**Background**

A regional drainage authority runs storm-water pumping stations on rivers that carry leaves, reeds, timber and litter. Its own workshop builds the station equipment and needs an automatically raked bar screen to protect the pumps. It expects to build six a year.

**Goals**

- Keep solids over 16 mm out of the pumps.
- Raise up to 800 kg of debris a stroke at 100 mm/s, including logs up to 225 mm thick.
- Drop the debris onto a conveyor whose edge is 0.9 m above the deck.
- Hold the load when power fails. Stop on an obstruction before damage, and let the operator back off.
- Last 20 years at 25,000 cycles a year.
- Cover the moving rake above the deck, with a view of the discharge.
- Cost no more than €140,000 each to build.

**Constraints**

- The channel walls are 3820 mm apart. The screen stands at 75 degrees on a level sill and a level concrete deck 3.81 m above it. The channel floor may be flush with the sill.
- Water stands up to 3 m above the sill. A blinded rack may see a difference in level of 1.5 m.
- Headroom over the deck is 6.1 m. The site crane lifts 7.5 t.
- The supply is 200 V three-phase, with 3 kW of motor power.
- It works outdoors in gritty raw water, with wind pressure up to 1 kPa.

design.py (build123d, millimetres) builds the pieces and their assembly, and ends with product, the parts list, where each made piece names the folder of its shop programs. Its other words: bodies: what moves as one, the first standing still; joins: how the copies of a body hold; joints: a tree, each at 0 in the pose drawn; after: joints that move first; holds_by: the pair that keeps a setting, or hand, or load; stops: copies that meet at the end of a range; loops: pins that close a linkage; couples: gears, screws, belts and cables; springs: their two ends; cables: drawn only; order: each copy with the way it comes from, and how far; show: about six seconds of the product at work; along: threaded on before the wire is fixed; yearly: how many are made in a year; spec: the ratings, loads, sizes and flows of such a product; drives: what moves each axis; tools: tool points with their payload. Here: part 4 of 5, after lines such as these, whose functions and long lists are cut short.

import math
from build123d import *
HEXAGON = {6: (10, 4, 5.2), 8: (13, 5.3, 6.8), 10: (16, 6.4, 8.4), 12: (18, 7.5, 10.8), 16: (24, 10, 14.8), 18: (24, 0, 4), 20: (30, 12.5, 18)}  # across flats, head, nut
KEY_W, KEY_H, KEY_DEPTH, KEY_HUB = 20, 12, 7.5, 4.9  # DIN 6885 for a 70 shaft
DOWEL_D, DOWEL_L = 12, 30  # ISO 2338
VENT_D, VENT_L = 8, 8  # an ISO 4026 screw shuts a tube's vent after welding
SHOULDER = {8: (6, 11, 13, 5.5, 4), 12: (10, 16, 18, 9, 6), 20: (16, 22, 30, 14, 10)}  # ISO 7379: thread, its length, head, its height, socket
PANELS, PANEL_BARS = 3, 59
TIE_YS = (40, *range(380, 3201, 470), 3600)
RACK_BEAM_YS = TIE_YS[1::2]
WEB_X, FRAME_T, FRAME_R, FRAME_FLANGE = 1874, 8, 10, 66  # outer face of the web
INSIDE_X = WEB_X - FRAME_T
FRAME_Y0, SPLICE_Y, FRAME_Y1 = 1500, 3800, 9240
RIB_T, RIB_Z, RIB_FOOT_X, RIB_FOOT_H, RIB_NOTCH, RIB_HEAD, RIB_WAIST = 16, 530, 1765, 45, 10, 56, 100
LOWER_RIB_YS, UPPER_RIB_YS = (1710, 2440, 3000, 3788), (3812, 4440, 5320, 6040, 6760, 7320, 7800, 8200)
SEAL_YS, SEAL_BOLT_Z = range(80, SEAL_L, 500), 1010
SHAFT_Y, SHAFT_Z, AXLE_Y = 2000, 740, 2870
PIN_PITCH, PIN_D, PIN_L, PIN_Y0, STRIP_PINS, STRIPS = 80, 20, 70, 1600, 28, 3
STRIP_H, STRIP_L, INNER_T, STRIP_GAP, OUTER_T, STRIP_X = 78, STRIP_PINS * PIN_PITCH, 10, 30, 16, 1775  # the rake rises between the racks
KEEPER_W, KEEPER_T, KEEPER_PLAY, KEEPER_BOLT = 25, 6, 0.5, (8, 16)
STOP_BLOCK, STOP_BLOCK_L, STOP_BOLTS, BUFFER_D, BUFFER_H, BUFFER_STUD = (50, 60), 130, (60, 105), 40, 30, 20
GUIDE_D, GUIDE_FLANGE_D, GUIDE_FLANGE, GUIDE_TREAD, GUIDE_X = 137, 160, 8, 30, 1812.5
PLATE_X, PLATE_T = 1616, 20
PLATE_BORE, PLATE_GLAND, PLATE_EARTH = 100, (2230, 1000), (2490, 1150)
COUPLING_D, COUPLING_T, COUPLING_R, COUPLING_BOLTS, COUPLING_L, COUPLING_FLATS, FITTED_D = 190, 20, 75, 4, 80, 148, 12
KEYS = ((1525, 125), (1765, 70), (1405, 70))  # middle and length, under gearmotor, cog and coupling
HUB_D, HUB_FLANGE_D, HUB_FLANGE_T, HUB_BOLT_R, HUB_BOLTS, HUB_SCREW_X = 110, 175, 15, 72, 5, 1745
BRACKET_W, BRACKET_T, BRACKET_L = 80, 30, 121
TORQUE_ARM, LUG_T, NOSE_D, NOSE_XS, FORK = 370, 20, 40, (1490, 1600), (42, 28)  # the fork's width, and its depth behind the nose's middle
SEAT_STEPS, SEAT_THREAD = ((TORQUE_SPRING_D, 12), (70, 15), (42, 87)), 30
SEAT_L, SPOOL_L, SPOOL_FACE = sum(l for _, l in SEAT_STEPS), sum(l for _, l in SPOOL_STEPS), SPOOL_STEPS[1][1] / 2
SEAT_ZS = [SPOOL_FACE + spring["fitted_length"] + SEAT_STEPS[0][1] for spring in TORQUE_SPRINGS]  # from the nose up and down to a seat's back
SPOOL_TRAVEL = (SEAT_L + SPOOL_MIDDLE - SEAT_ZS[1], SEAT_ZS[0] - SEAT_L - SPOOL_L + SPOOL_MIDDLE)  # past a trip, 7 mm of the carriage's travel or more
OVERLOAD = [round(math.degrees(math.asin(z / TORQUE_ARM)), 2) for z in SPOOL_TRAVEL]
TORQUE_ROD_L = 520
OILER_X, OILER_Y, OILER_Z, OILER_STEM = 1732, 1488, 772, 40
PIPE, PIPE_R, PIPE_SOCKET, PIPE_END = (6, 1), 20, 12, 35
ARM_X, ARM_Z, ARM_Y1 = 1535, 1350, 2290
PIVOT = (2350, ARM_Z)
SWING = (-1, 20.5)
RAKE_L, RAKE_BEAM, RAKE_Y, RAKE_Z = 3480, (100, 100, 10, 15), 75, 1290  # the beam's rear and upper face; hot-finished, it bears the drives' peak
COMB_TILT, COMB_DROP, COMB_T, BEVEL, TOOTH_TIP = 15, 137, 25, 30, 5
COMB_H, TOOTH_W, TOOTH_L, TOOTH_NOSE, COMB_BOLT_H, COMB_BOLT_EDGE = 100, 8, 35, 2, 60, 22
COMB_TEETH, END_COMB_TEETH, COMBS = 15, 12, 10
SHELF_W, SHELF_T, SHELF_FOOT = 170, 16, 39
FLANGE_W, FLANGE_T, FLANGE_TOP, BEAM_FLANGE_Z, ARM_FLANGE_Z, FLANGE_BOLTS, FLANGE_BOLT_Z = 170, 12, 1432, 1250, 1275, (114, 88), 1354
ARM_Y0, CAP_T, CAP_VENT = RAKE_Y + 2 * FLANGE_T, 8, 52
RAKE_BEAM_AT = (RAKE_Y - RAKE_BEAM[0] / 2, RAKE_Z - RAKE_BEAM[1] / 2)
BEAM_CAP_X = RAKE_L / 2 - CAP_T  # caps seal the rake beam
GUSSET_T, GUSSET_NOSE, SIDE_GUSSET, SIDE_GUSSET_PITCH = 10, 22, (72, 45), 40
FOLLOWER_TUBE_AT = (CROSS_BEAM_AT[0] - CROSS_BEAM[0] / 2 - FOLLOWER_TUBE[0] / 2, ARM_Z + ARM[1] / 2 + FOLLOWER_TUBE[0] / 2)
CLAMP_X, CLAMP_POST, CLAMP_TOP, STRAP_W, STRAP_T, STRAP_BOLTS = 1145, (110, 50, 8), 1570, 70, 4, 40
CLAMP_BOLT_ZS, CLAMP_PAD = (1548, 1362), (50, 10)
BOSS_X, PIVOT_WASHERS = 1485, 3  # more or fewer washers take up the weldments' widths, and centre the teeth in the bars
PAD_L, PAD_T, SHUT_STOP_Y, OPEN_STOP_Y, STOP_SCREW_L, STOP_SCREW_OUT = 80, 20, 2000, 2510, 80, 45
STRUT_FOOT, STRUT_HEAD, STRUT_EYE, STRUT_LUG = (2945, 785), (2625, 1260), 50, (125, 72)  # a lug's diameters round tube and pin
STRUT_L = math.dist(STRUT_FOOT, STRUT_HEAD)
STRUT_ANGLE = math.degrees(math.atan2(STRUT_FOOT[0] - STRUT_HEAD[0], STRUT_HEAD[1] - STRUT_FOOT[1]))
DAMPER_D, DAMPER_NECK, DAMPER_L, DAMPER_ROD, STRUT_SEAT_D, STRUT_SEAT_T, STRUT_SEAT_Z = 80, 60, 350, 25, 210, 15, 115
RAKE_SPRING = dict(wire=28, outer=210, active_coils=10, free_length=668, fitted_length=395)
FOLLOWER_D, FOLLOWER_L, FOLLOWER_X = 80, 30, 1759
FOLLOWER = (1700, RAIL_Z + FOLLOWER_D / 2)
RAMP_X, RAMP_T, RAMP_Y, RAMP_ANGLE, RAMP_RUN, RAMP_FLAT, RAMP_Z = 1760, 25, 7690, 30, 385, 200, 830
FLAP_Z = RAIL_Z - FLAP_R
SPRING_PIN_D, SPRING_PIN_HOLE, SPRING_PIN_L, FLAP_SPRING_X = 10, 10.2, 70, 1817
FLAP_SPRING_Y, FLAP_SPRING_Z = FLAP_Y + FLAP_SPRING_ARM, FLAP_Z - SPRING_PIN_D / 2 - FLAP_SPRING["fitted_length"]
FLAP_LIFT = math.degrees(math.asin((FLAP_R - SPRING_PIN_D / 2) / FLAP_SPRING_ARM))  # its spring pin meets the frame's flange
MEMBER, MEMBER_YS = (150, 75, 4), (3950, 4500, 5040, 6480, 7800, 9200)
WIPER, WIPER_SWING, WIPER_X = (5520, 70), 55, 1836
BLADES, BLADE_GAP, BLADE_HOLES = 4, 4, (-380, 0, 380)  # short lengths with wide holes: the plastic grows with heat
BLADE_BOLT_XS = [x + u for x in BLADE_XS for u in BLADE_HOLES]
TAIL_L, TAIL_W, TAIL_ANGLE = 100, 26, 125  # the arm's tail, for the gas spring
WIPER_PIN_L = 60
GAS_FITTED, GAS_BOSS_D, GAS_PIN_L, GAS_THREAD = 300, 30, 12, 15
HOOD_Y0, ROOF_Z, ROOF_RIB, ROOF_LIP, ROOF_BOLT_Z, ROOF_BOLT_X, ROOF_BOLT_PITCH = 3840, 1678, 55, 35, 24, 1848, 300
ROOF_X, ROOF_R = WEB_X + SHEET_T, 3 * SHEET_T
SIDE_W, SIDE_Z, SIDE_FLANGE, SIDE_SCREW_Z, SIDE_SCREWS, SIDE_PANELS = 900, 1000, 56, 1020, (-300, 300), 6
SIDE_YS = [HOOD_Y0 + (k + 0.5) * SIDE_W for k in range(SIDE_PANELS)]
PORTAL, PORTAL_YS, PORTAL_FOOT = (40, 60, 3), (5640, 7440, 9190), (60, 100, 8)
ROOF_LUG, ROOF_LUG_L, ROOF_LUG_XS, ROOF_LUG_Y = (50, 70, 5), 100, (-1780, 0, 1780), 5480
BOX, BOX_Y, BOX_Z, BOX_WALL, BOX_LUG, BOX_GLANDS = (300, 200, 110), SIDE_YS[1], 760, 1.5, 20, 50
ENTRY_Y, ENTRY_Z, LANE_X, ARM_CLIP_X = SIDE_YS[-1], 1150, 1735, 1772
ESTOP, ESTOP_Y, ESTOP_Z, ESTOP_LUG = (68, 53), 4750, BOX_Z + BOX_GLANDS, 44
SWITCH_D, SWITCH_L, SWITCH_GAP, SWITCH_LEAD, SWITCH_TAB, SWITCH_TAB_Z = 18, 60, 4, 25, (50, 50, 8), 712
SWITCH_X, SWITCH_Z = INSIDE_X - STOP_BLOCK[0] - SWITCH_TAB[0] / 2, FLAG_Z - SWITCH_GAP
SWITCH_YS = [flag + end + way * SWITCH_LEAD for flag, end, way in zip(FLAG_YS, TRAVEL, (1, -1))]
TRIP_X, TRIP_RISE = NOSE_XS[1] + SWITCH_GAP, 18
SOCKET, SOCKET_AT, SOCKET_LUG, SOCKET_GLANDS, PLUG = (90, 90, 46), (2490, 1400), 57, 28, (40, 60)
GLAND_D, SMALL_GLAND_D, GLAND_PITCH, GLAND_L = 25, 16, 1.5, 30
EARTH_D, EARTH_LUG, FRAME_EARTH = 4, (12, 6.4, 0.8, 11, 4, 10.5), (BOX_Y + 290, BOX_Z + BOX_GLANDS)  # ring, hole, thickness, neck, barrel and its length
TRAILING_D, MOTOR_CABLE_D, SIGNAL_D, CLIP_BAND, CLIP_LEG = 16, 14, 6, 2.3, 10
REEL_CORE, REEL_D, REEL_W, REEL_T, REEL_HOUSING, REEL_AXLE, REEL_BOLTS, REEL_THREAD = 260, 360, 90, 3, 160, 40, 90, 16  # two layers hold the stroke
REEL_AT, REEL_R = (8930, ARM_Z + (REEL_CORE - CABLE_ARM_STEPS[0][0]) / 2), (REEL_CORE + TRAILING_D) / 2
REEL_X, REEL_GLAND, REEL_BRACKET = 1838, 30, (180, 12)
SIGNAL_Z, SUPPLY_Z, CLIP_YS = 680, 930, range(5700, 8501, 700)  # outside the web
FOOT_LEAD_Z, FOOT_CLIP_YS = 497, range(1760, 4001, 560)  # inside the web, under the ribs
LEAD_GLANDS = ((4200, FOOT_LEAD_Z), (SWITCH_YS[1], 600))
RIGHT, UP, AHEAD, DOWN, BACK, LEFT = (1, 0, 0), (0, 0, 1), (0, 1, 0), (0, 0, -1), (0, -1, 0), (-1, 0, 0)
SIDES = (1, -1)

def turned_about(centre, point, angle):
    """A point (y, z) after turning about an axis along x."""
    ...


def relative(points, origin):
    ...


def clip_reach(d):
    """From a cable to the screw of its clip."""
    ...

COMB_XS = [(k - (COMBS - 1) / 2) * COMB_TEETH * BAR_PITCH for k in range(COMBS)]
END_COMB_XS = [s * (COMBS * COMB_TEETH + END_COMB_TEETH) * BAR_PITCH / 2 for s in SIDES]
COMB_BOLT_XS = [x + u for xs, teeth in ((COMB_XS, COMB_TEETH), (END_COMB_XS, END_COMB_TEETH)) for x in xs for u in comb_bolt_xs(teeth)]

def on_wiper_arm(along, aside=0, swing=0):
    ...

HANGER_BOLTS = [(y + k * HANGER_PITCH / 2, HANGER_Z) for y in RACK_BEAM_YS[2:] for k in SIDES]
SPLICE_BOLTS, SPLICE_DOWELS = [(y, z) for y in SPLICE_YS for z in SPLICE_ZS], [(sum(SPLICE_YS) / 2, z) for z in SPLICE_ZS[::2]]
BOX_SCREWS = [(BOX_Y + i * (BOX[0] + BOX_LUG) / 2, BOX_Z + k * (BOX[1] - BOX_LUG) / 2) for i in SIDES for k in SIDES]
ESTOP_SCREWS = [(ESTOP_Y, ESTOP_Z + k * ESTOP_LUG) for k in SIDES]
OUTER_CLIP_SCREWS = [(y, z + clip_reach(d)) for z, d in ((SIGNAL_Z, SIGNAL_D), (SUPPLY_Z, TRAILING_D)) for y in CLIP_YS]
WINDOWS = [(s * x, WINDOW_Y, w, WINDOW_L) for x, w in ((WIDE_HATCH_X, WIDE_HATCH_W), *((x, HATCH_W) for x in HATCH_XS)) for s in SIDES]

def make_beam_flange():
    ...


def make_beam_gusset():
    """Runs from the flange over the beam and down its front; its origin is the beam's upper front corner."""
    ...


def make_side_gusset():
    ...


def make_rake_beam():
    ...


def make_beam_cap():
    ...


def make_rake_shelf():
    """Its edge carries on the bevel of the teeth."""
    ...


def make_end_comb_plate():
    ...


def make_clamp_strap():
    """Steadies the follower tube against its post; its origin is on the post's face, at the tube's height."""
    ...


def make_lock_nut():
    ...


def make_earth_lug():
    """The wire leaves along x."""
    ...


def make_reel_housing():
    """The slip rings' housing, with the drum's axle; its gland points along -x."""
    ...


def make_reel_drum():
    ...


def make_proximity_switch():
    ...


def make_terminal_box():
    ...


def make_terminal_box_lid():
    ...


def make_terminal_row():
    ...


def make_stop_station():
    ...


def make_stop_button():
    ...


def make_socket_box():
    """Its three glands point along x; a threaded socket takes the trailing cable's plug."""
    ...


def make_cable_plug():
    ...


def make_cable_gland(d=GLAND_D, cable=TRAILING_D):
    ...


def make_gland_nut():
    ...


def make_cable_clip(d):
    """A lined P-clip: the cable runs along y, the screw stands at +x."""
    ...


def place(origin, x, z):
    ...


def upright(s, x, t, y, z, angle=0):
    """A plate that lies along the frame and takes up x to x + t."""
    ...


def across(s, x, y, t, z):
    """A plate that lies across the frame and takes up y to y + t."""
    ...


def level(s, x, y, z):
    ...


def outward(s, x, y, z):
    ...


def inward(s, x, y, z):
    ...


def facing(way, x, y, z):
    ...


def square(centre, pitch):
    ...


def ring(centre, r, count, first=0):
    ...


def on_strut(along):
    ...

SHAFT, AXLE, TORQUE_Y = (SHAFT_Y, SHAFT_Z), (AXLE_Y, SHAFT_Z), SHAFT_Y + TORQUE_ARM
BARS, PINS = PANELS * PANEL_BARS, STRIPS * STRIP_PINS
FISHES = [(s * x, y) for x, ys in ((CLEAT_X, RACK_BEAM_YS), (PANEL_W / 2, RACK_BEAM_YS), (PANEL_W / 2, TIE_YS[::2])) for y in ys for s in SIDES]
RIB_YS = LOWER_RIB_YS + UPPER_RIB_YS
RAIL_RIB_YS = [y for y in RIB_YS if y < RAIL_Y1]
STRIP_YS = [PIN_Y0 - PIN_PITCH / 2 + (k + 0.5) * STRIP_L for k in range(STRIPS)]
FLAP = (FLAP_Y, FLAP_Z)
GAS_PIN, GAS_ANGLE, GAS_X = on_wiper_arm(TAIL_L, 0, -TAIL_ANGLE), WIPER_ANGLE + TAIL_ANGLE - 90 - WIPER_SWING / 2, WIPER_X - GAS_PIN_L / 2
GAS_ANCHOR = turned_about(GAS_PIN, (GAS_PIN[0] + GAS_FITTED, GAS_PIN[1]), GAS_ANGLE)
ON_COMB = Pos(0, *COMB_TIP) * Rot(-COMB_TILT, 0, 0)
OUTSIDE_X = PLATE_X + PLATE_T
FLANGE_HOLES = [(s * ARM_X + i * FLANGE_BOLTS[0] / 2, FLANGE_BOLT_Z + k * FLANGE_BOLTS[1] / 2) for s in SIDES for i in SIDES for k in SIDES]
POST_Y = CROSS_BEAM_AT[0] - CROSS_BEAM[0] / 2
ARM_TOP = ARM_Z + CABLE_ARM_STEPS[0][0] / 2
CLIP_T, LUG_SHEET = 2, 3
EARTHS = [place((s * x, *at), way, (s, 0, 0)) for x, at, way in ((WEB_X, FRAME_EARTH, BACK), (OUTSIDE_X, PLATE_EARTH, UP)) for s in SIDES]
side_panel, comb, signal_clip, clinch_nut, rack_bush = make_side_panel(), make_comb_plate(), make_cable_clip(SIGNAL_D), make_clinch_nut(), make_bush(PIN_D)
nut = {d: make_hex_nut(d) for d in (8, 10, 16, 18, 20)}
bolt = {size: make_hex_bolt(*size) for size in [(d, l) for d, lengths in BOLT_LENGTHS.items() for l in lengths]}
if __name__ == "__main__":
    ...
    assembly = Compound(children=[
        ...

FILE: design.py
        *[Pos(s * CLAMP_X, POST_Y, FOLLOWER_TUBE_AT[1]) * make_clamp_strap() for s in SIDES],  # Clamp strap
        *[facing(BACK, s * CLAMP_X + k * STRAP_BOLTS / 2, POST_Y - STRAP_T - pad, z) * bolt[8, 12] for k in SIDES for z, pad in zip(CLAMP_BOLT_ZS, (0, CLAMP_PAD[1])) for s in SIDES],  # Strap bolt
        outward(1, -BEAM_CAP_X, *RAKE_BEAM_AT) * make_rake_beam(),  # Rake beam-1
        *[upright(s, BEAM_CAP_X, CAP_T, *RAKE_BEAM_AT) * make_beam_cap() for s in SIDES],  # Beam cap
        ON_COMB * across(1, 0, COMB_T, SHELF_T, SHELF_FOOT) * make_rake_shelf(),  # Rake shelf-1
        *[across(s, ARM_X, RAKE_Y, FLANGE_T, FLANGE_BOLT_Z) * make_beam_flange() for s in SIDES],  # Beam flange
        *[upright(s, ARM_X - GUSSET_T / 2, GUSSET_T, RAKE_Y - RAKE_BEAM[0], RAKE_Z) * make_beam_gusset() for s in SIDES],  # Beam gusset
        *[place((s * ARM_X + k * GUSSET_T / 2, RAKE_Y, FLANGE_BOLT_Z + i * SIDE_GUSSET_PITCH / 2), (k, 0, 0), (0, 0, -k)) * make_side_gusset() for i in SIDES for k in SIDES for s in SIDES],  # Side gusset
        *[facing(BACK, x, RAKE_Y, z) * bolt[16, 45] for x, z in FLANGE_HOLES],  # Flange bolt
        *[facing(AHEAD, x, ARM_Y0, z) * make_lock_nut() for x, z in FLANGE_HOLES],  # Flange nut
        *[ON_COMB * across(1, x, 0, COMB_T, 0) * comb for x in COMB_XS],  # Comb plate
        *[ON_COMB * across(1, x, 0, COMB_T, 0) * make_end_comb_plate() for x in END_COMB_XS],  # End comb plate
        *[ON_COMB * facing(BACK, x, 0, COMB_BOLT_H) * bolt[10, 35] for x in COMB_BOLT_XS],  # Comb bolt
        *[outward(s, WEB_X, BOX_Y, BOX_Z) * make_terminal_box() for s in SIDES],  # Terminal box
        *[outward(s, WEB_X, BOX_Y, BOX_Z) * make_terminal_row() for s in SIDES],  # Terminal row
        *[outward(s, WEB_X, BOX_Y, BOX_Z) * make_terminal_box_lid() for s in SIDES],  # Terminal box lid
        *[outward(s, WEB_X, ESTOP_Y, ESTOP_Z) * make_stop_station() for s in SIDES],  # Stop station
        *[outward(s, WEB_X, ESTOP_Y, ESTOP_Z) * make_stop_button() for s in SIDES],  # Stop button
        *[outward(s, WEB_X + LUG_SHEET, *at) * bolt[6, 10] for at in BOX_SCREWS + ESTOP_SCREWS for s in SIDES],  # Box screw
        *[facing(DOWN, s * SWITCH_X, y, SWITCH_Z) * make_proximity_switch() for y in SWITCH_YS for s in SIDES],  # Limit switch
        *[Pos(s * SWITCH_X, y, SWITCH_TAB_Z + SWITCH_TAB[2]) * nut[SWITCH_D] for y in SWITCH_YS for s in SIDES],  # Limit switch nut
        *[outward(s, WEB_X, *at) * make_cable_gland(SMALL_GLAND_D, SIGNAL_D) for at in LEAD_GLANDS for s in SIDES],  # Lead gland
        *[outward(s, TRIP_X, TORQUE_Y, SHAFT_Z + TRIP_RISE) * make_proximity_switch() for s in SIDES],  # Overload switch
        *[outward(s, OUTSIDE_X, TORQUE_Y, SHAFT_Z + TRIP_RISE) * nut[SWITCH_D] for s in SIDES],  # Overload switch nut
        *[place((s * OUTSIDE_X, *SOCKET_AT), DOWN, (s, 0, 0)) * make_socket_box() for s in SIDES],  # Socket box
        *[outward(s, OUTSIDE_X + LUG_SHEET, SOCKET_AT[0] + k * SOCKET_LUG, SOCKET_AT[1]) * bolt[6, 10] for k in SIDES for s in SIDES],  # Socket box screw
        *[outward(s, OUTSIDE_X + SOCKET[2], *SOCKET_AT) * make_cable_plug() for s in SIDES],  # Cable plug
        *[outward(s, ROOF_X, ENTRY_Y, ENTRY_Z) * make_cable_gland() for s in SIDES],  # Cable gland
        *[outward(s, OUTSIDE_X, *PLATE_GLAND) * make_cable_gland() for s in SIDES],  # Motor cable gland
        *[at * make_earth_lug() for at in EARTHS],  # Earth lug
        *[at * Pos(0, 0, EARTH_LUG[2]) * bolt[6, 8] for at in EARTHS],  # Earth screw
        *[inward(s, WEB_X, ENTRY_Y, ENTRY_Z) * make_gland_nut() for s in SIDES],  # Gland nut
        *[inward(s, REEL_X, *REEL_AT) * make_reel_housing() for s in SIDES],  # Reel housing
        *[inward(s, LANE_X, *REEL_AT) * make_reel_drum() for s in SIDES],  # Reel drum
        *[outward(s, REEL_X + REEL_BRACKET[1], *at) * bolt[10, 25] for at in square(REEL_AT, REEL_BOLTS) for s in SIDES],  # Reel bolt
        *[level(s, ARM_CLIP_X, PIVOT[0], ARM_TOP) * make_cable_clip(TRAILING_D) for s in SIDES],  # Trailing cable clip
        *[Pos(s * (ARM_CLIP_X + clip_reach(TRAILING_D)), PIVOT[0], ARM_TOP + CLIP_T) * bolt[6, 8] for s in SIDES],  # Trailing clip screw
        *[place((s * WEB_X, y, SUPPLY_Z), UP, (s, 0, 0)) * make_cable_clip(TRAILING_D) for y in CLIP_YS for s in SIDES],  # Supply cable clip
        *[place((s * WEB_X, y, SIGNAL_Z), UP, (s, 0, 0)) * signal_clip for y in CLIP_YS for s in SIDES],  # Signal cable clip
        *[outward(s, WEB_X + CLIP_T, *at) * bolt[6, 8] for at in OUTER_CLIP_SCREWS for s in SIDES],  # Outer clip screw
        *[place((s * INSIDE_X, y, FOOT_LEAD_Z), UP, (-s, 0, 0)) * signal_clip for y in FOOT_CLIP_YS for s in SIDES],  # Foot lead clip
        *[inward(s, INSIDE_X - CLIP_T, y, FOOT_LEAD_Z + clip_reach(SIGNAL_D)) * bolt[6, 8] for y in FOOT_CLIP_YS for s in SIDES],  # Inner clip screw
    ])


# Names of copies. Pieces that both sides have are numbered right, left, right, left.


def copies(name, count, first=0):
    return [f"{name}-{k + 1}" for k in range(first, first + count)]


def on(s, name, count=1, first=0):
    return copies(name, 2 * count, 2 * first)[s < 0 :: 2]


def one(s, name, k=0):
    return on(s, name, 1, k)[0]


def pairs(*names):
    return [copy for name in names for copy in copies(name, 2)]


def made(material, finish, *names, **more):
    return {name: {"folder": name.lower().replace(" ", "_"), "material": material, "finish": finish, **more} for name in names}


def bought(what, *names, **more):
    return {name: {"bought": what, **more} for name in names}


def thread(d, pitch, z0, z1, male=True):
    return [{"male": male, "d": d, "pitch": pitch, "from": [0, 0, z0], "to": [0, 0, z1]}]


def tapped(start, end, d=SWITCH_D, pitch=1):
    return [{"male": False, "d": d, "pitch": pitch, "from": start, "to": end}]


def gland_threads(s):
    return [t for y, z in LEAD_GLANDS for t in tapped((-s * FRAME_T, y - SPLICE_Y, z), (0, y - SPLICE_Y, z), SMALL_GLAND_D, GLAND_PITCH)]


def screws(what, *names):
    return bought(what, *names, material=SS304, finish=BRIGHT)


def shoulder_screw(d, length, pitch, grams, *names):
    size, thread_l = SHOULDER[d][:2]
    return bought(f"shoulder screw {d} x {length}, M{size}, ISO 7379, stainless A2-70", *names, material=SS304, finish=BRIGHT, grams=grams, threads=thread(size, pitch, 0, -thread_l))


def joined(how, to, *groups):
    return [[copy, to, how] for group in groups for copy in group]


def put(names, way, travel):
    return {"put": [names] if isinstance(names, str) else names, "from": [k if travel > 0 else -k for k in way], "travel": abs(travel)}


def put_along(names, *path):
    return {"put": [names] if isinstance(names, str) else names, "path": [list(move) for move in path]}


def group(name, first, *steps):
    return {"group": name, "steps": [{"put": [first] if isinstance(first, str) else first}, *steps]}


def hinge(name, fixed, x, at, limits=None, **more):
    return {"name": name, "type": "hinge", "on": fixed, "moves": name, "at": [x, *at], "axis": [1, 0, 0], **({"range": list(limits)} if limits else {}), **more}


HAND = {1: "right", -1: "left"}
BLACK, GREEN, BRIGHT, RED, GREY = "black paint", "#b4e6b4 paint", "stainless steel", "#e0482e plastic", "#303436 paint"
S235, S355, C45, SS304, CLIP_STEEL = "mild steel S235", "structural steel S355", "steel C45", "stainless steel 304", "stainless spring steel 301"
GEARMOTOR = "submersible geared motor with 20 N m brake, thermal switch and forked torque arm, parallel-shaft helical gearbox, 1.5 kW 200 V 3-phase, 190:1, 7.5 rpm, 1800 N m, hollow shaft 70, IP68"
BEARING = "square flange plain bearing unit for work under water, size 214, bore 70, stainless housing, self-aligning water-lubricated composite insert, stainless sleeve with grub screws"
DAMPER = "hydraulic damper with bushed eyes 25/80, stroke 120, extends at 40 mm/s under 24 kN, free in compression, threaded body and spring seats"
GAS_SPRING = "gas spring with eyes 10/22, stroke 100, length 304, 600 N"
REEL = "spring cable reel for 7 m of 16 mm cable, pull 100 to 160 N, ten slip rings 400 V 16 A, IP65; one pays off right-hand, the other left-hand"
BRUSH = "grease brush for open gears, nylon bristles, M12 stem with a compression fitting for 6 mm pipe"
TERMINAL_BOX = "stainless terminal box 300 x 200 x 110, IP66, with glands and 19 terminals 500 V 24 A"
PROXIMITY = "inductive proximity switch M18 x 1, 8 mm flush, two-wire 24 V DC, IP68"
STOP_STATION = "emergency stop box with mounting lugs, 40 mm head, 2 NC, 250 V 6 A, IP66"

PIECES = {
    **made(SS304, BRIGHT, "Rack bar", "Rack tie", "Edge angle", "Fish plate", "Pin keeper", "Seal strip", "Grease pipe", "Stay end", "Spool guide"),
    **made(SS304, BLACK, "Roller axle", "Follower pin"),
    **made("phosphor bronze", "bronze", "Thrust washer"),
    **made(S235, BLACK, "Lower frame right", "Lower frame left", "Outrigger", "Oiler ear", "Head flag"),
    **made(S235, BLACK, "Switch tab", threads=tapped((0, 0, 0), (0, 0, SWITCH_TAB[2]))),
    **made(S235, BLACK, "Upper frame right", threads=gland_threads(1)),
    **made(S235, BLACK, "Upper frame left", threads=gland_threads(-1)),
    **made(S355, BLACK, "Carriage plate", threads=tapped((TORQUE_ARM, TRIP_RISE, 0), (TORQUE_ARM, TRIP_RISE, PLATE_T)) + tapped(*[(*relative([PLATE_GLAND], SHAFT)[0], z) for z in (0, PLATE_T)], GLAND_D, GLAND_PITCH)),
    **made(S355, BLACK, "Carriage bracket", threads=thread(20, 2.5, 0, BRACKET_T, male=False)),
    **made(S235, BLACK, "Sill plate", "Foot plate", "Hanger plate", "Frame rib", "Rail rib", "End lug", "Ramp base", "Stay tube", "Stay boss", "Blade strip"),
    **made(S355, BLACK, "Rack beam", "Lower guide track", "Upper guide track"),
    **made(S235, BLACK, "Ramp boss", "Spring pin", "Stop block", "End plate", "Reel bracket", "Cross member", "Apron", "Discharge cover", "Back sheet", "Portal foot", "Portal post", "Portal beam"),
    **made(S235, BLACK, "Wiper arm", "Wiper end", "Wiper tube", "Wiper boss", "Wiper stop", "Gas spring anchor", "Mouth strip", "Mouth side strip"),
    **made(S235, BLACK, "Carriage tube", "Tube flange", "Arm cap", "Beam cap", "Stop pad", "Clamp post", "Clamp pad", "Clamp strap", "Follower tube", "Beam gusset", "Side gusset"),
    **made(S355, BLACK, "Inner rack strip", "Outer rack strip", "Lower rail", "Upper rail", "Ramp", "Flap", "Flap pin", "Cable arm", "Drive tube", "Drive flange", "Strut lug"),
    **made(S355, BLACK, "Rake arm", "Arm cheek", "Arm boss", "Arm flange", "Arm cross beam", "Cross beam stub", "Follower lever", "Rake beam", "Rake shelf", "Beam flange"),
    **made(C45, BLACK, "Cog hub", "Coupling hub", "Guide roller", "Follower roller", "Shaft spacer", "Spring seat"),
    **made("wear steel 450 HB", BLACK, "Cog rim", "Comb plate", "End comb plate"),
    **made("stainless steel 420", BRIGHT, "Rack pin", "Rack roller", "Pivot pin", "Strut pin", "Stub shaft", "Torque spool"),
    **made("spring steel", BLACK, "Upper torque spring", "Lower torque spring", "Rake spring"),
    **made(SS304, BRIGHT, "Flap spring"),
    **made(S235, BLACK, "Lifting eye", "Splice plate", "Deck sole", "Sole gusset", "Head sheet"),
    **made(S235, GREEN, "Side panel", "Cable entry panel", inside=BLACK),
    **made(S235, GREEN, "Mouth post", "Mouth beam", "Mouth pad", "Deck foot", "Grab rail", "Hatch", "Wide hatch", "Hatch rib", "Hand hole cover", "Vent cowl", "Roof lug"),
    **made(S235, GREEN, "Mouth roof panel", "Narrow roof panel", "Wide roof panel", "Sight roof panel", "Window roof panel", "Vent roof panel"),
    **made("acrylic", "#20242c plastic", "Window pane", "Sight pane"),
    **made("HDPE", "black plastic", "Wiper blade"),
    **made("rubber EPDM", "black rubber", "Side seal"),
    **screws("ISO4017 M6x8", "Outer clip screw", "Inner clip screw", "Trailing clip screw", "Earth screw"),
    **screws("ISO4017 M6x10", "Box screw", "Socket box screw"),
    **screws("ISO4017 M6x12", "Roof bolt", "Cover bolt"),
    **screws("ISO4017 M6x25", "Blade bolt"),
    **screws("ISO4017 M8x10", "Side panel bolt"),
    **screws("ISO4017 M8x12", "Strap bolt", "Mouth bolt"),
    **screws("ISO4017 M8x16", "Rib bolt", "Keeper bolt, thread lock"),
    **screws("ISO4017 M8x20", "Seal bolt"),
    **screws("ISO4017 M10x16", "Tie bolt"),
    **screws("ISO4017 M10x25", "Reel bolt"),
    **screws("ISO4017 M10x35", "Comb bolt"),
    **screws("ISO4017 M12x16", "Head sheet bolt"),
    **screws("ISO4017 M12x20", "Pivot lock bolt"),
    **screws("ISO4017 M12x25", "End plate bolt", "Wiper bolt"),
    **screws("ISO4017 M12x35", "Rim bolt"),
    **screws("ISO4017 M16x40", "Hanger bolt", "Splice bolt", "Bearing bolt", "Tube bolt", "Coupling bolt"),
    **screws("ISO4017 M16x45", "Stop block bolt", "Flange bolt"),
    **screws(f"ISO4017 M20x{STOP_SCREW_L}", "Stop screw"),
    **screws("ISO4017 M20x90", "Stay bolt"),
    **screws(f"ROD M20x{TORQUE_ROD_L}", "Torque rod"),
    **screws("CLINCH M6", "Roof nut", "Cover nut"),
    **screws("ISO4032 M8", "Rib nut"),
    **screws("ISO4032 M10", "Fitted bolt nut"),
    **screws("ISO4032 M16", "Hanger nut", "Splice nut"),
    **screws("ISO7040 M16", "Flange nut"),
    **screws("ISO4032 M20", "Stop screw nut", "Torque nut"),
    **screws("ISO4026 M8x16", "Hub set screw"),
    **screws(f"ISO4026 M{VENT_D}x{VENT_L}", "Vent plug"),
    **screws(f"ISO2338 {DOWEL_D}x{DOWEL_L}", "Splice dowel"),
    **bought("large washer ISO7093 M6, 18 x 1.6, stainless", "Roof washer", "Cover washer", material=SS304, finish=BRIGHT, grams=2.8),
    **shoulder_screw(8, GAS_PIN_L, 1, 12, "Gas spring pin"),
    **shoulder_screw(FITTED_D, 2 * COUPLING_T, 1.5, 60, "Fitted bolt"),
    **shoulder_screw(20, WIPER_PIN_L, 2, 255, "Wiper pin"),
    **bought("shaft circlip DIN 471 20 x 1.2, groove 19 x 1.3, stainless", "Flap circlip", material=CLIP_STEEL, finish=BRIGHT, grams=1.3),
    **bought("shaft circlip DIN 471 25 x 1.2, groove 23.9 x 1.3, stainless", "Strut circlip", material=CLIP_STEEL, finish=BRIGHT, grams=1.9),
    **bought("shaft circlip DIN 471 30 x 1.5, groove 28.6 x 1.6, stainless", "Follower circlip", material=CLIP_STEEL, finish=BRIGHT, grams=3.3),
    **bought("shaft circlip DIN 471 50 x 2, groove 47 x 2.15, stainless", "Guide circlip", material=CLIP_STEEL, finish=BRIGHT, grams=10),
    **bought("wrapped composite bush 20 x 23 x 25, bronze-backed", "Rack bush", "Flap bush", "Wiper bush", material="phosphor bronze", finish="bronze", grams=19),
    **bought("wrapped composite bush 30 x 34 x 30, bronze-backed", "Follower bush", material="phosphor bronze", finish="bronze", grams=45),
    **bought("wrapped composite bush 50 x 55 x 30, bronze-backed", "Guide bush", "Arm bush", material="phosphor bronze", finish="bronze", grams=93),
    **bought(f"parallel key DIN6885 A {KEY_W} x {KEY_H} x {KEYS[0][1]}, steel C45", "Gearmotor key", material=C45, finish="steel", grams=227),
    **bought(f"parallel key DIN6885 A {KEY_W} x {KEY_H} x {KEYS[1][1]}, steel C45", "Hub key", material=C45, finish="steel", grams=124),
    **bought("rubber buffer 40 x 30 M8, one stud 20 mm", "Buffer", material="rubber", finish="black rubber", grams=70, threads=thread(8, 1.25, 0, -BUFFER_STUD)),
    **bought(BEARING, "Bearing housing", material=SS304, finish=BLACK, grams=5300),
    **bought(BEARING, "Bearing ring", material="stainless steel 420", finish=BRIGHT, grams=1200),
    **bought(GEARMOTOR, "Gearmotor", material="cast iron", finish=GREY, grams=75000),
    **bought(GEARMOTOR, "Gearmotor output", material="steel", finish="steel", grams=4400),
    **bought(DAMPER, "Damper tube", material="steel", finish=BLACK, grams=6500, threads=thread(DAMPER_D, 2, DAMPER_NECK, 170)),

    **bought(DAMPER, "Damper rod", material="steel", finish=BLACK, grams=9000),
    **bought("round spring seat nut M80 x 2 with pin holes, self-locking", "Preload ring", material="steel", finish="zinc steel", grams=5400, threads=thread(DAMPER_D, 2, -STRUT_SEAT_T, 20, male=False)),
    **bought(GAS_SPRING, "Gas spring tube", material="steel", finish=BLACK, grams=148),
    **bought(GAS_SPRING, "Gas spring rod", material="steel", finish="chrome", grams=113),
    **bought("single-point grease dispenser 60 ml, gas-driven, IP68, M12 outlet with a compression fitting for 6 mm pipe", "Lubricator", material="PA6", finish=RED, grams=110, threads=thread(12, 1.75, 0, -OILER_STEM)),
    **bought(BRUSH, "Grease brush", material="brass", finish="brass", grams=68, threads=thread(12, 1.75, 0, -OILER_STEM)),
    **bought(REEL, "Reel housing", material="aluminium A380", finish=GREY, grams=4000, threads=[t for at in square((0, 0), REEL_BOLTS) for t in tapped((*at, 0), (*at, REEL_THREAD), 10, 1.5)]),
    **bought(REEL, "Reel drum", material="steel", finish="zinc steel", grams=16000),
    **bought(f"{PROXIMITY}, NC", "Limit switch", material="brass", finish="chrome", grams=65, threads=thread(SWITCH_D, 1, 0, SWITCH_L)),
    **bought(f"{PROXIMITY}, NO", "Overload switch", material="brass", finish="chrome", grams=65, threads=thread(SWITCH_D, 1, 0, SWITCH_L)),
    **bought("crimp ring terminal M6, uninsulated, 2.5 mm2", "Earth lug", material="copper, tinned", finish="tin", grams=1.1),
    **bought("locknut M18 x 1", "Limit switch nut", "Overload switch nut", material="brass", finish="chrome", grams=8, threads=thread(SWITCH_D, 1, 0, HEXAGON[SWITCH_D][2], male=False)),
    **bought(TERMINAL_BOX, "Terminal box", material=SS304, finish=BRIGHT, grams=2900),
    **bought(TERMINAL_BOX, "Terminal box lid", material=SS304, finish=BRIGHT, grams=900),
    **bought(TERMINAL_BOX, "Terminal row", material="PA6", finish="grey plastic", grams=300),
    **bought(STOP_STATION, "Stop station", material="PC", finish="yellow plastic", grams=150),
    **bought(STOP_STATION, "Stop button", material="PC", finish="red plastic", grams=20),
    **bought("junction box 90 x 90 with keyed socket, 9 poles + earth, 400 V 16 A, three glands, IP68", "Socket box", material="aluminium A380", finish=BRIGHT, grams=480, threads=thread(32, 1.5, SOCKET[2], SOCKET[2] + 12)),
    **bought("keyed cable plug M32, 9 poles + earth, 400 V 16 A, IP68", "Cable plug", material="PA6", finish=RED, grams=90, threads=thread(32, 1.5, 0, 12, male=False)),
    **bought("cable gland M25 x 1.5, cable 9 to 17 mm, nylon, IP68", "Cable gland", "Motor cable gland", material="PA6", finish="black plastic", grams=18, threads=thread(GLAND_D, GLAND_PITCH, 0, -9)),
    **bought("cable gland M16 x 1.5, cable 4 to 8 mm, nylon, IP68", "Lead gland", material="PA6", finish="black plastic", grams=8, threads=thread(SMALL_GLAND_D, GLAND_PITCH, 0, -9)),
    **bought("gland locknut M25 x 1.5, nylon", "Gland nut", material="PA6", finish="grey plastic", grams=3, threads=thread(GLAND_D, GLAND_PITCH, 0, 6, male=False)),
    **bought("P-clip 16 mm, band 15 wide, rubber-lined steel, M6", "Trailing cable clip", "Supply cable clip", material="steel", finish=BRIGHT, grams=12),
    **bought("P-clip 6 mm, band 15 wide, rubber-lined steel, M6", "Signal cable clip", "Foot lead clip", material="steel", finish=BRIGHT, grams=7),
}

CARRIAGE = [
    *pairs("Carriage plate", "Carriage tube", "Roller axle", "Cable arm", "Pivot pin", "Pivot lock bolt", "Bearing housing", "Strut pin", "Strut circlip"),
    *pairs("Torque rod", "Spool guide", "Upper torque spring", "Lower torque spring", "Outrigger", "Lubricator", "Grease pipe", "Grease brush", "Head flag"),
    *pairs("Overload switch", "Overload switch nut", "Socket box", "Cable plug", "Motor cable gland", "Trailing cable clip", "Trailing clip screw"),
    *[copy for name in ("Tube flange", "Strut lug", "Oiler ear", "Stop screw", "Stop screw nut", "Spring seat", "Torque nut", "Socket box screw") for copy in copies(name, 4)],
    *[copy for name in ("Guide circlip", "Earth lug", "Earth screw") for copy in copies(name, 2, 2)],
    *copies("Thrust washer", 2 + 2 * PIVOT_WASHERS, 2), *copies("Carriage bracket", 6), *copies("Tube bolt", 16), *copies("Bearing bolt", 8),
]
DRIVE_SHAFT = [
    "Drive tube-1", *copies("Rim bolt", 2 * HUB_BOLTS), *copies("Coupling bolt", 2 * COUPLING_BOLTS), *copies("Fitted bolt", 4), *copies("Fitted bolt nut", 4), *copies("Hub key", 4),
    *pairs("Drive flange", "Vent plug", "Coupling hub", "Stub shaft", "Gearmotor key", "Gearmotor output", "Shaft spacer", "Bearing ring"),
    *pairs("Cog hub", "Cog rim", "Hub set screw", "Thrust washer", "Guide circlip"),
]
RAKE = [
    *pairs("Rake arm", "Arm cap", "Arm boss", "Arm flange", "Cross beam stub", "Follower lever", "Follower pin", "Follower circlip", "Clamp post", "Clamp pad", "Clamp strap", "Beam flange", "Beam gusset", "Beam cap", "End comb plate"),
    *[copy for name in ("Arm cheek", "Arm bush", "Stop pad") for copy in copies(name, 4)],
    *[copy for name in ("Side gusset", "Strap bolt", "Flange bolt", "Flange nut") for copy in copies(name, 8)],
    *copies("Strut pin", 2, 2), *copies("Strut circlip", 2, 2), *copies("Vent plug", 8, 2),
    "Arm cross beam-1", "Follower tube-1", "Rake beam-1", "Rake shelf-1", *copies("Comb plate", COMBS), *copies("Comb bolt", len(COMB_BOLT_XS)),
]
BLADE_BOLTS = len(BLADE_BOLT_XS)
WIPER_BODY = ["Wiper tube-1", *copies("Wiper blade", BLADES), "Blade strip-1", *pairs("Wiper arm", "Wiper end", "Wiper pin", "Gas spring pin"), *copies("Wiper bolt", 4), *copies("Blade bolt", BLADE_BOLTS)]


def side_bodies(s):
    hand = HAND[s]
    return {
        f"{hand} gearmotor": on(s, "Gearmotor"),
        f"{hand} torque spool": on(s, "Torque spool"),
        f"{hand} reel": on(s, "Reel drum"),
        f"{hand} lower guide roller": on(s, "Guide roller") + on(s, "Guide bush"),
        f"{hand} upper guide roller": on(s, "Guide roller", 1, 1) + on(s, "Guide bush", 1, 1),
        f"{hand} follower roller": on(s, "Follower roller") + on(s, "Follower bush"),
        f"{hand} damper tube": on(s, "Damper tube") + on(s, "Preload ring") + on(s, "Rake spring"),
        f"{hand} damper rod": on(s, "Damper rod"),
        f"{hand} flap": on(s, "Flap") + on(s, "Flap bush") + on(s, "Spring pin"),
        f"{hand} gas spring tube": on(s, "Gas spring tube"),
        f"{hand} gas spring rod": on(s, "Gas spring rod"),
    }


GAS_WAY, STRUT_WAY = turned_about((0, 0), (1, 0), GAS_ANGLE), (0, *turned_about((0, 0), (0, 1), STRUT_ANGLE))
STRUT_STROKE = [math.dist(turned_about(PIVOT, STRUT_HEAD, angle), STRUT_FOOT) - STRUT_L for angle in SWING]
GAS_TRAVEL = round(GAS_FITTED - math.dist(on_wiper_arm(TAIL_L, 0, WIPER_SWING - TAIL_ANGLE), GAS_ANCHOR), 1)


def side_joints(s):
    hand = HAND[s]
    return [
        hinge(f"{hand} gearmotor", "carriage", s * ARM_X, SHAFT, OVERLOAD),
        {"name": f"{hand} torque spool", "type": "slide", "on": "carriage", "moves": f"{hand} torque spool", "at": [s * ARM_X, TORQUE_Y, SHAFT_Z], "axis": UP, "range": SPOOL_TRAVEL},
        hinge(f"{hand} reel", "frame", s * LANE_X, REEL_AT),  # its spring winds up the trailing cable, 7 turns a stroke
        hinge(f"{hand} lower guide roller", "drive shaft", s * (GUIDE_X + GUIDE_TREAD / 2), SHAFT),
        hinge(f"{hand} upper guide roller", "carriage", s * (GUIDE_X + GUIDE_TREAD / 2), AXLE),
        hinge(f"{hand} follower roller", "rake", s * (FOLLOWER_X + FOLLOWER_L / 2), FOLLOWER),
        hinge(f"{hand} damper tube", "carriage", s * ARM_X, STRUT_FOOT),
        {"name": f"{hand} damper rod", "type": "slide", "on": f"{hand} damper tube", "moves": f"{hand} damper rod", "at": [s * ARM_X, *on_strut(DAMPER_L)], "axis": STRUT_WAY, "range": STRUT_STROKE},
        hinge(f"{hand} flap", "frame", s * (RAMP_X + RAMP_T / 2), FLAP, (0, round(FLAP_LIFT, 1))),
        hinge(f"{hand} gas spring tube", "frame", s * GAS_X, GAS_ANCHOR),
        {"name": f"{hand} gas spring rod", "type": "slide", "on": f"{hand} gas spring tube", "moves": f"{hand} gas spring rod", "at": [s * GAS_X, *GAS_PIN], "axis": [0, *GAS_WAY], "range": [0, GAS_TRAVEL]},
    ]


def side_springs(s):
    hand, x = HAND[s], s * ARM_X
    return [
        {"copy": one(s, "Rake spring"), "from": [f"{hand} damper tube", [x, *on_strut(STRUT_SEAT_Z)]], "to": [f"{hand} damper rod", [x, *on_strut(STRUT_SEAT_Z + RAKE_SPRING["fitted_length"])]]},
        {"copy": one(s, "Flap spring"), "from": ["frame", [s * FLAP_SPRING_X, FLAP_SPRING_Y, FLAP_SPRING_Z]], "to": [f"{hand} flap", [s * FLAP_SPRING_X, FLAP_SPRING_Y, FLAP_Z - SPRING_PIN_D / 2]]},
        *[
            {"copy": one(s, name), "from": ["carriage", [x, TORQUE_Y, SHAFT_Z + k * (z - SEAT_STEPS[0][1])]], "to": [f"{hand} torque spool", [x, TORQUE_Y, SHAFT_Z + k * SPOOL_FACE]]}
            for name, k, z in zip(("Upper torque spring", "Lower torque spring"), SIDES, SEAT_ZS)
        ],
    ]


LOWER_RIBS, UPPER_RIBS, UPPER_RAIL_RIBS = len(LOWER_RIB_YS), len(UPPER_RIB_YS), len(RAIL_RIB_YS) - len(LOWER_RIB_YS)
TIES, MEMBERS, PORTALS = len(TIE_YS), copies("Cross member", len(MEMBER_YS)), len(PORTAL_YS)
BEAM_FISHES = [[f"Fish plate-{n + 1}" for n, (_, y) in enumerate(FISHES) if y == beam] for beam in RACK_BEAM_YS]
LOOSE_FISHES = [f"Fish plate-{n + 1}" for n, (_, y) in enumerate(FISHES) if y not in RACK_BEAM_YS]


def legs(s):
    return on(s, "Sill plate") + on(s, "Foot plate") + on(s, "Hanger plate", len(RACK_BEAM_YS) - 2)


def side_walls(s):
    """Each side panel from the mouth on, with the nuts that are pressed into it."""
    panels, count = on(s, "Side panel", SIDE_PANELS - 1), SIDE_W // ROOF_BOLT_PITCH
    panels.insert(SIDE_YS.index(ENTRY_Y), one(s, "Cable entry panel"))
    return [(panel, copies("Roof nut", count, count * (k + SIDE_PANELS * (s < 0)))) for k, panel in enumerate(panels)]


COVER_NUTS = {
    "Window roof panel-1": copies("Cover nut", 4 * len(WINDOWS)),
    **{f"{name} roof panel-1": copies("Cover nut", 4, 4 * (len(WINDOWS) + k)) for k, name in enumerate(("Sight", "Mouth", "Vent"))},
}


def side_joins(s):
    lower, upper, ribs = f"Lower frame {HAND[s]}-1", f"Upper frame {HAND[s]}-1", on(s, "Frame rib", len(RIB_YS))
    return [
        *[[leg, beam, "weld"] for leg, beam in zip(legs(s), copies("Rack beam", len(RACK_BEAM_YS)))],
        *joined("weld", one(s, "Edge angle"), copies("Rack tie", TIES, TIES * (PANELS - 1) * (s > 0))),
        *joined("weld", lower, ribs[:LOWER_RIBS], on(s, "Rail rib", LOWER_RIBS), on(s, "End lug", 2), on(s, "Lower guide track", 2), on(s, "Lower rail")),
        *joined("weld", upper, ribs[LOWER_RIBS:], on(s, "Rail rib", UPPER_RAIL_RIBS, LOWER_RIBS), on(s, "End lug", 2, 2), on(s, "Upper guide track", 2), on(s, "Upper rail")),
        *joined("weld", one(s, "Ramp base"), on(s, "Ramp boss", 3), on(s, "Flap pin")),
        *joined("weld", "Stay tube-1", on(s, "Stay end")),
        *joined("weld", upper, on(s, "Ramp base"), on(s, "Stay boss"), on(s, "Lifting eye", 2), on(s, "Reel bracket"), on(s, "Portal foot", PORTALS), on(s, "Splice plate"), MEMBERS),
        *joined("weld", upper, on(s, "Wiper boss"), on(s, "Wiper stop", 2), on(s, "Gas spring anchor")),
        *[[one(s, strip, k), rib, "weld"] for strip in ("Inner rack strip", "Outer rack strip") for k, middle in enumerate(STRIP_YS) for rib, y in zip(ribs, RIB_YS) if abs(y - middle) < STRIP_L / 2],
        *joined("weld", one(s, "Ramp"), on(s, "Ramp boss", 3), on(s, "Spring pin", 1, 1)),
        *[[one(s, "Portal post", k), other, "weld"] for k in range(PORTALS) for other in (one(s, "Portal foot", k), f"Portal beam-{k + 1}")],
        *joined("weld", one(s, "Mouth post"), on(s, "Splice plate"), on(s, "Deck foot"), ["Mouth beam-1"]),
        *joined("weld", one(s, "Deck sole"), on(s, "Deck foot"), on(s, "Splice plate"), on(s, "Sole gusset", 2)),
        *joined("weld", one(s, "Splice plate"), on(s, "Sole gusset", 2)),
        *joined("weld", one(s, "Wide hatch"), on(s, "Hatch rib", 2)),
        *[[tab, holder, "weld"] for tab, holder in zip(on(s, "Switch tab", 2), (one(s, "End plate"), one(s, "Stop block", 1)))],
        *joined("weld", one(s, "Flap"), on(s, "Spring pin")),
        *joined("weld", one(s, "Wiper end"), ["Wiper tube-1"]),
        *joined("weld", one(s, "Carriage plate"), on(s, "Carriage bracket", 3), on(s, "Roller axle"), on(s, "Cable arm"), on(s, "Outrigger"), on(s, "Head flag")),
        *joined("weld", one(s, "Outrigger"), on(s, "Oiler ear", 2)),
        *joined("weld", "Carriage tube-1", on(s, "Tube flange")),
        *joined("weld", "Carriage tube-2", on(s, "Tube flange", 1, 1), on(s, "Strut lug", 2)),
        *joined("weld", "Drive tube-1", on(s, "Drive flange")),
        *joined("weld", one(s, "Rake arm"), on(s, "Arm cheek", 2), on(s, "Arm cap"), on(s, "Arm flange"), on(s, "Stop pad", 1, 1), on(s, "Cross beam stub"), ["Arm cross beam-1"]),
        *joined("weld", one(s, "Arm boss"), on(s, "Arm cheek", 2)),
        *joined("weld", one(s, "Stop pad"), on(s, "Arm cheek", 2)),
        *joined("weld", one(s, "Follower lever"), on(s, "Cross beam stub"), on(s, "Follower pin"), ["Follower tube-1"]),
        *joined("weld", "Arm cross beam-1", on(s, "Clamp post"), on(s, "Clamp pad")),
        *joined("weld", "Rake beam-1", on(s, "Beam flange"), on(s, "Beam gusset"), on(s, "Beam cap")),
        *joined("weld", one(s, "Beam flange"), on(s, "Beam gusset"), on(s, "Side gusset", 4)),
        *joined("press", one(s, "Flap"), on(s, "Flap bush")),
        *joined("press", one(s, "Wiper boss"), on(s, "Wiper bush", 2)),
        *joined("press", one(s, "Arm boss"), on(s, "Arm bush", 2)),
        *joined("press", one(s, "Follower roller"), on(s, "Follower bush")),
        *joined("press", one(s, "Coupling hub"), on(s, "Stub shaft")),
        *joined("press", one(s, "Splice plate"), on(s, "Splice dowel", 2)),
        *[[bush, roller, "press"] for bush, roller in zip(on(s, "Rack bush", PINS), on(s, "Rack roller", PINS))],
        *[[one(s, "Grease pipe"), one(s, end), "crimp"] for end in ("Lubricator", "Grease brush")],  # the ferrules of compression fittings
        *[join for panel, nuts in side_walls(s) for join in joined("press", panel, nuts)],
        *[[bush, roller, "press"] for bush, roller in zip(on(s, "Guide bush", 2), on(s, "Guide roller", 2))],
        *[[clip, shaft, "snap"] for clip, shaft in zip(on(s, "Guide circlip", 2), on(s, "Stub shaft") + on(s, "Roller axle"))],
        *[[one(s, clip), one(s, shaft), "snap"] for clip, shaft in (("Flap circlip", "Flap pin"), ("Follower circlip", "Follower pin"))],
        *[[clip, pin, "snap"] for clip, pin in zip(on(s, "Strut circlip", 2), on(s, "Strut pin", 2))],
        *joined("press", one(s, "Strut pin"), on(s, "Strut lug", 2)), *joined("press", one(s, "Strut pin", 1), on(s, "Arm cheek", 2)),
    ]


JOINS = [
    *[[bar, f"Rack tie-{panel * TIES + k + 1}", "weld"] for panel in range(PANELS) for bar in copies("Rack bar", PANEL_BARS, panel * PANEL_BARS) for k in range(TIES)],
    *[[fish, f"Rack beam-{k + 1}", "weld"] for k, fishes in enumerate(BEAM_FISHES) for fish in fishes],
    *joined("weld", "Apron-1", MEMBERS[:3]), *joined("weld", "Discharge cover-1", MEMBERS[3:5]), *joined("weld", "Back sheet-1", MEMBERS[4:]),
    *joined("weld", "Deck foot-2", pairs("Grab rail")), *joined("weld", "Mouth beam-1", pairs("Grab rail", "Mouth pad")),
    *joined("weld", "Narrow roof panel-1", copies("Roof lug", len(ROOF_LUG_XS))),
    ["Rake shelf-1", "Rake beam-1", "weld"],
    *[join for panel, nuts in COVER_NUTS.items() for join in joined("press", panel, nuts)],
    *side_joins(1), *side_joins(-1),
]


# Order of assembly


def each_side(steps):
    """The same steps on the right and on the left: steps(s, from outside, from inside)."""
    return [step for s in SIDES for step in steps(s, (s, 0, 0), (-s, 0, 0))]


def rack_panel(panel):
    ties = copies("Rack tie", TIES, panel * TIES)
    edge = [put(one(s, "Edge angle"), (s, 0, 0), 60) for s in SIDES if panel == (PANELS - 1) * (s > 0)]
    return [group(f"panel {panel + 1}", ties, put(copies("Rack bar", PANEL_BARS, panel * PANEL_BARS), UP, 60), *edge), put(f"@panel {panel + 1}", UP, 120)]


def tracks(s, inside, level_, first_rib, ribs, rail_ribs, strips, lugs):
    return [
        put(on(s, f"{level_} guide track", 2), inside, 120),
        put(on(s, "Frame rib", ribs, first_rib) + on(s, "Rail rib", rail_ribs, first_rib) + on(s, "End lug", 2, lugs), inside, 150),
        *[put_along(one(s, name, k), (0, 0, RIB_NOTCH + 1), (-s * 120, 0, 0)) for name in ("Outer rack strip", "Inner rack strip") for k in strips],
        put(one(s, f"{level_} rail"), inside, 150),
    ]


def rack_pins(s, inside, first, count):
    name = f"{HAND[s]} rollers from {first + 1}"
    return [
        group(name, on(s, "Rack roller", count, first), put(on(s, "Rack bush", count, first), inside, 30)),
        put_along(f"@{name}", (0, 0, -70), (-s * 130, 0, 0)),
        put(on(s, "Rack pin", count, first), inside, 90),
        put_along(on(s, "Pin keeper", count // 2, first // 2), (0, 0, KEEPER_W), (-s * 40, 0, 0)),
        put(on(s, "Keeper bolt, thread lock", count // 2, first // 2), inside, 40),
    ]


def upper_frame(s, outside, inside):
    return [
        group(
            f"{HAND[s]} upper frame", f"Upper frame {HAND[s]}-1",
            group(f"{HAND[s]} ramp base", one(s, "Ramp base"), put(one(s, "Flap pin"), inside, 150)),
            put(f"@{HAND[s]} ramp base", inside, 150),
            put(one(s, "Stay boss"), inside, 150),
            *tracks(s, inside, "Upper", LOWER_RIBS, UPPER_RIBS, UPPER_RAIL_RIBS, range(1, STRIPS), 2),
            put(on(s, "Ramp boss", 3), inside, 150),
            put(on(s, "Ramp") + on(s, "Wiper stop", 2) + on(s, "Gas spring anchor"), inside, 150),
            put(one(s, "Spring pin", 1), inside, 90),
            put(on(s, "Wiper boss") + on(s, "Lifting eye", 2) + on(s, "Splice plate"), outside, 150),
            put(one(s, "Deck sole"), outside, 30),
            put(on(s, "Sole gusset", 2), outside, 30),
            put(on(s, "Reel bracket") + on(s, "Portal foot", PORTALS), UP, 50),
            put(on(s, "Portal post", PORTALS), UP, 50),
        ),
        put(f"@{HAND[s]} upper frame", outside, 200),
    ]


def lower_frame(s, outside, inside):
    return [
        group(f"{HAND[s]} lower frame", f"Lower frame {HAND[s]}-1", *tracks(s, inside, "Lower", 0, LOWER_RIBS, LOWER_RIBS, [0], 0)),
        put(f"@{HAND[s]} lower frame", UP, 700),
        put(on(s, "Hanger bolt", len(HANGER_BOLTS)), outside, 60),
        put(on(s, "Splice bolt", len(SPLICE_BOLTS)) + on(s, "Splice dowel", len(SPLICE_DOWELS)), outside, 60),
        put(on(s, "Hanger nut", len(HANGER_BOLTS)) + on(s, "Splice nut", len(SPLICE_BOLTS)), inside, 150),
    ]


def head_fittings(s, outside, inside):
    return [
        group(f"{HAND[s]} flap", one(s, "Flap"), put(on(s, "Spring pin") + on(s, "Flap bush"), outside, 80)),
        put(f"@{HAND[s]} flap", inside, 120),
        put(one(s, "Flap circlip"), inside, 20),
        put(one(s, "Flap spring"), inside, 80),
        put(one(s, "Wiper bush"), outside, 70),
        put(one(s, "Wiper bush", 1), outside, 40),
        put(one(s, "Wiper arm"), inside, 150),
        put(one(s, "Wiper pin"), outside, 110),
    ]


def wiper_ends(s, outside, inside):
    return [put(on(s, "Wiper bolt", 2), inside, 40), put(on(s, "Gas spring tube") + on(s, "Gas spring rod"), inside, 50), put(on(s, "Gas spring pin", 2), inside, 40)]


def struts(s, outside, inside):
    """A strut is built in a press, and stays in a spring compressor until the rake is pinned to it."""
    return [
        *[put(lug, outside, 120) for lug in on(s, "Strut lug", 2)],
        put(on(s, "Tube flange", 2), outside, 30),
        group(f"{HAND[s]} strut", on(s, "Damper tube") + on(s, "Damper rod"), put(one(s, "Rake spring"), STRUT_WAY, -560), put(one(s, "Preload ring"), STRUT_WAY, -180)),
        put(f"@{HAND[s]} strut", STRUT_WAY, 120),
        put(one(s, "Strut pin"), inside, 110),
        put(one(s, "Strut circlip"), outside, 10),
    ]


def torque_springs(s):
    name = f"{HAND[s]} torque springs"
    return [
        group(
            name, one(s, "Spring seat", 1),
            put(on(s, "Spool guide") + on(s, "Lower torque spring"), UP, 120), put(one(s, "Torque spool"), UP, 250), put(one(s, "Upper torque spring"), UP, 170), put(one(s, "Spring seat"), UP, 120),
        ),
        put(f"@{name}", AHEAD, 130),
        put(one(s, "Torque rod"), DOWN, TORQUE_ROD_L),
        put(one(s, "Torque nut"), UP, 30),
        put(one(s, "Torque nut", 1), DOWN, 40),
    ]


def carriage_side(s, outside, inside):
    hand = HAND[s]
    side = group(
        f"{hand} carriage side", one(s, "Carriage plate"),
        put(on(s, "Carriage bracket", 3), inside, 30),
        put(on(s, "Roller axle") + on(s, "Cable arm") + on(s, "Outrigger") + on(s, "Head flag"), outside, 200),
        put(on(s, "Oiler ear", 2), UP, 30),
        group(f"{hand} open stop", one(s, "Stop screw"), put(one(s, "Stop screw nut"), STOP_WAYS[0], -STOP_SCREW_L)), put(f"@{hand} open stop", STOP_WAYS[0], 60),
        group(f"{hand} shut stop", one(s, "Stop screw", 1), put(one(s, "Stop screw nut", 1), STOP_WAYS[1], -STOP_SCREW_L)), put(f"@{hand} shut stop", STOP_WAYS[1], 60),
        put(one(s, "Grease brush"), AHEAD, 50),
        put_along(one(s, "Grease pipe"), (0, -PIPE_SOCKET - 2, 0), (0, 0, 40)),
        put(one(s, "Lubricator"), BACK, 50),
        put(on(s, "Bearing housing") + on(s, "Bearing ring"), outside, 250),
        put(on(s, "Bearing bolt", 4), outside, 60),
        group(
            f"{hand} drive", one(s, "Stub shaft"),
            put(on(s, "Gearmotor key") + on(s, "Hub key", 1, 1), AHEAD, 30), put(one(s, "Coupling hub"), inside, 90),
            put(on(s, "Gearmotor") + on(s, "Gearmotor output"), outside, 800), put(one(s, "Shaft spacer"), outside, 300),
        ),
        put(f"@{hand} drive", inside, 300),
        put(one(s, "Hub key"), AHEAD, 30),
        group(f"{hand} cog", one(s, "Cog hub"), put(one(s, "Cog rim"), outside, 40), put(on(s, "Rim bolt", HUB_BOLTS), inside, 110)),
        put(f"@{hand} cog", outside, 180),
        put(one(s, "Hub set screw"), BACK, 30),
        *torque_springs(s),
        put(one(s, "Overload switch"), outside, 80),
        put(one(s, "Overload switch nut"), outside, 40),
        put(one(s, "Socket box"), outside, 30),
        put(on(s, "Socket box screw", 2), outside, 60),
        put(on(s, "Motor cable gland") + on(s, "Earth lug", 1, 1), outside, 40),
        put(one(s, "Earth screw", 1), outside, 30),
    )
    return [
        side,
        put(f"@{hand} carriage side", outside, 60),
        put(on(s, "Tube bolt", 8), outside, 60),
        put(on(s, "Thrust washer", 2), outside, 60),
        *[step for k in range(2) for step in (group(f"{hand} guide roller {k + 1}", one(s, "Guide roller", k), put(one(s, "Guide bush", k), outside, 50)), put(f"@{hand} guide roller {k + 1}", outside, 60))],
        put(on(s, "Guide circlip", 2), outside, 20),
    ]


def couplings(s, outside, inside):
    bolts = zip(on(s, "Coupling bolt", COUPLING_BOLTS), ring((0, 0), 300, COUPLING_BOLTS, 45))
    return [
        put_along(on(s, "Fitted bolt", 2), (-s * 70, 0, 0), (0, -300, 0)),
        put_along(on(s, "Fitted bolt nut", 2), (s * 25, 0, 0), (0, -300, 0)),
        *[put_along(bolt, (-s * 50, 0, 0), (0, 0, z), (0, -300, 0)) for bolt, (_, z) in bolts],
    ]


def foot_fittings(s, outside, inside):
    return [
        *rack_pins(s, inside, 0, LOW_PINS),
        group(f"{HAND[s]} foot stop", one(s, "Stop block"), put(one(s, "Buffer"), AHEAD, 30)),
        put(f"@{HAND[s]} foot stop", BACK, 300),
        group(f"{HAND[s]} head stop", one(s, "Stop block", 1), put(one(s, "Switch tab", 1), inside, 30), put(one(s, "Buffer", 1), BACK, 30)),
        put(f"@{HAND[s]} head stop", inside, 120),
        put(on(s, "Stop block bolt", 4), outside, 60),
        group(f"{HAND[s]} end plate", one(s, "End plate"), put(one(s, "Switch tab"), AHEAD, 30)),
        put(f"@{HAND[s]} end plate", BACK, 200),
        put(on(s, "End plate bolt", 2), BACK, 40),
        put(one(s, "Side seal"), outside, 30),
        put(one(s, "Seal strip"), outside, 50),
        put(on(s, "Seal bolt", len(SEAL_YS)), outside, 50),
    ]


def rake_side(s, outside, inside):
    hand = HAND[s]
    return [
        group(
            f"{hand} arm", one(s, "Rake arm"),
            put(one(s, "Arm flange"), BACK, 30), put(one(s, "Arm cap"), AHEAD, 30), put(on(s, "Stop pad", 1, 1), DOWN, 30), put(one(s, "Arm cheek"), inside, 30), put(one(s, "Arm cheek", 1), outside, 30),
            put(one(s, "Stop pad"), DOWN, 40), put(one(s, "Arm boss"), outside, 150),
        ),
        put(f"@{hand} arm", outside, 80),
        put(one(s, "Cross beam stub"), outside, 30),
        put(one(s, "Clamp post"), UP, 30),
        put(one(s, "Clamp pad"), BACK, 30),
    ]


def followers(s, outside, inside):
    return [
        put(one(s, "Follower lever"), outside, 30),
        put(one(s, "Follower pin"), outside, 40),
        put(one(s, "Vent plug", 1), AHEAD, 20),
        put(on(s, "Vent plug", 2, 2), outside, 20),
        put(one(s, "Arm bush"), inside, 50),
        put(one(s, "Arm bush", 1), outside, 50),
        put(one(s, "Clamp strap"), BACK, 110),
        put(on(s, "Strap bolt", 4), BACK, 30),
        group(f"{HAND[s]} follower", one(s, "Follower roller"), put(one(s, "Follower bush"), outside, 40)),
        put(f"@{HAND[s]} follower", outside, 50),
        put(one(s, "Follower circlip"), outside, 20),
    ]


def rake_pins(s, outside, inside):
    return [
        *[put(washer, UP, 160) for washer in on(s, "Thrust washer", PIVOT_WASHERS, 2)],
        put(one(s, "Pivot pin"), inside, 280),
        put(one(s, "Pivot lock bolt"), UP, 40),
        put(one(s, "Strut pin", 1), inside, 110),
        put(one(s, "Strut circlip", 1), outside, 20),
    ]
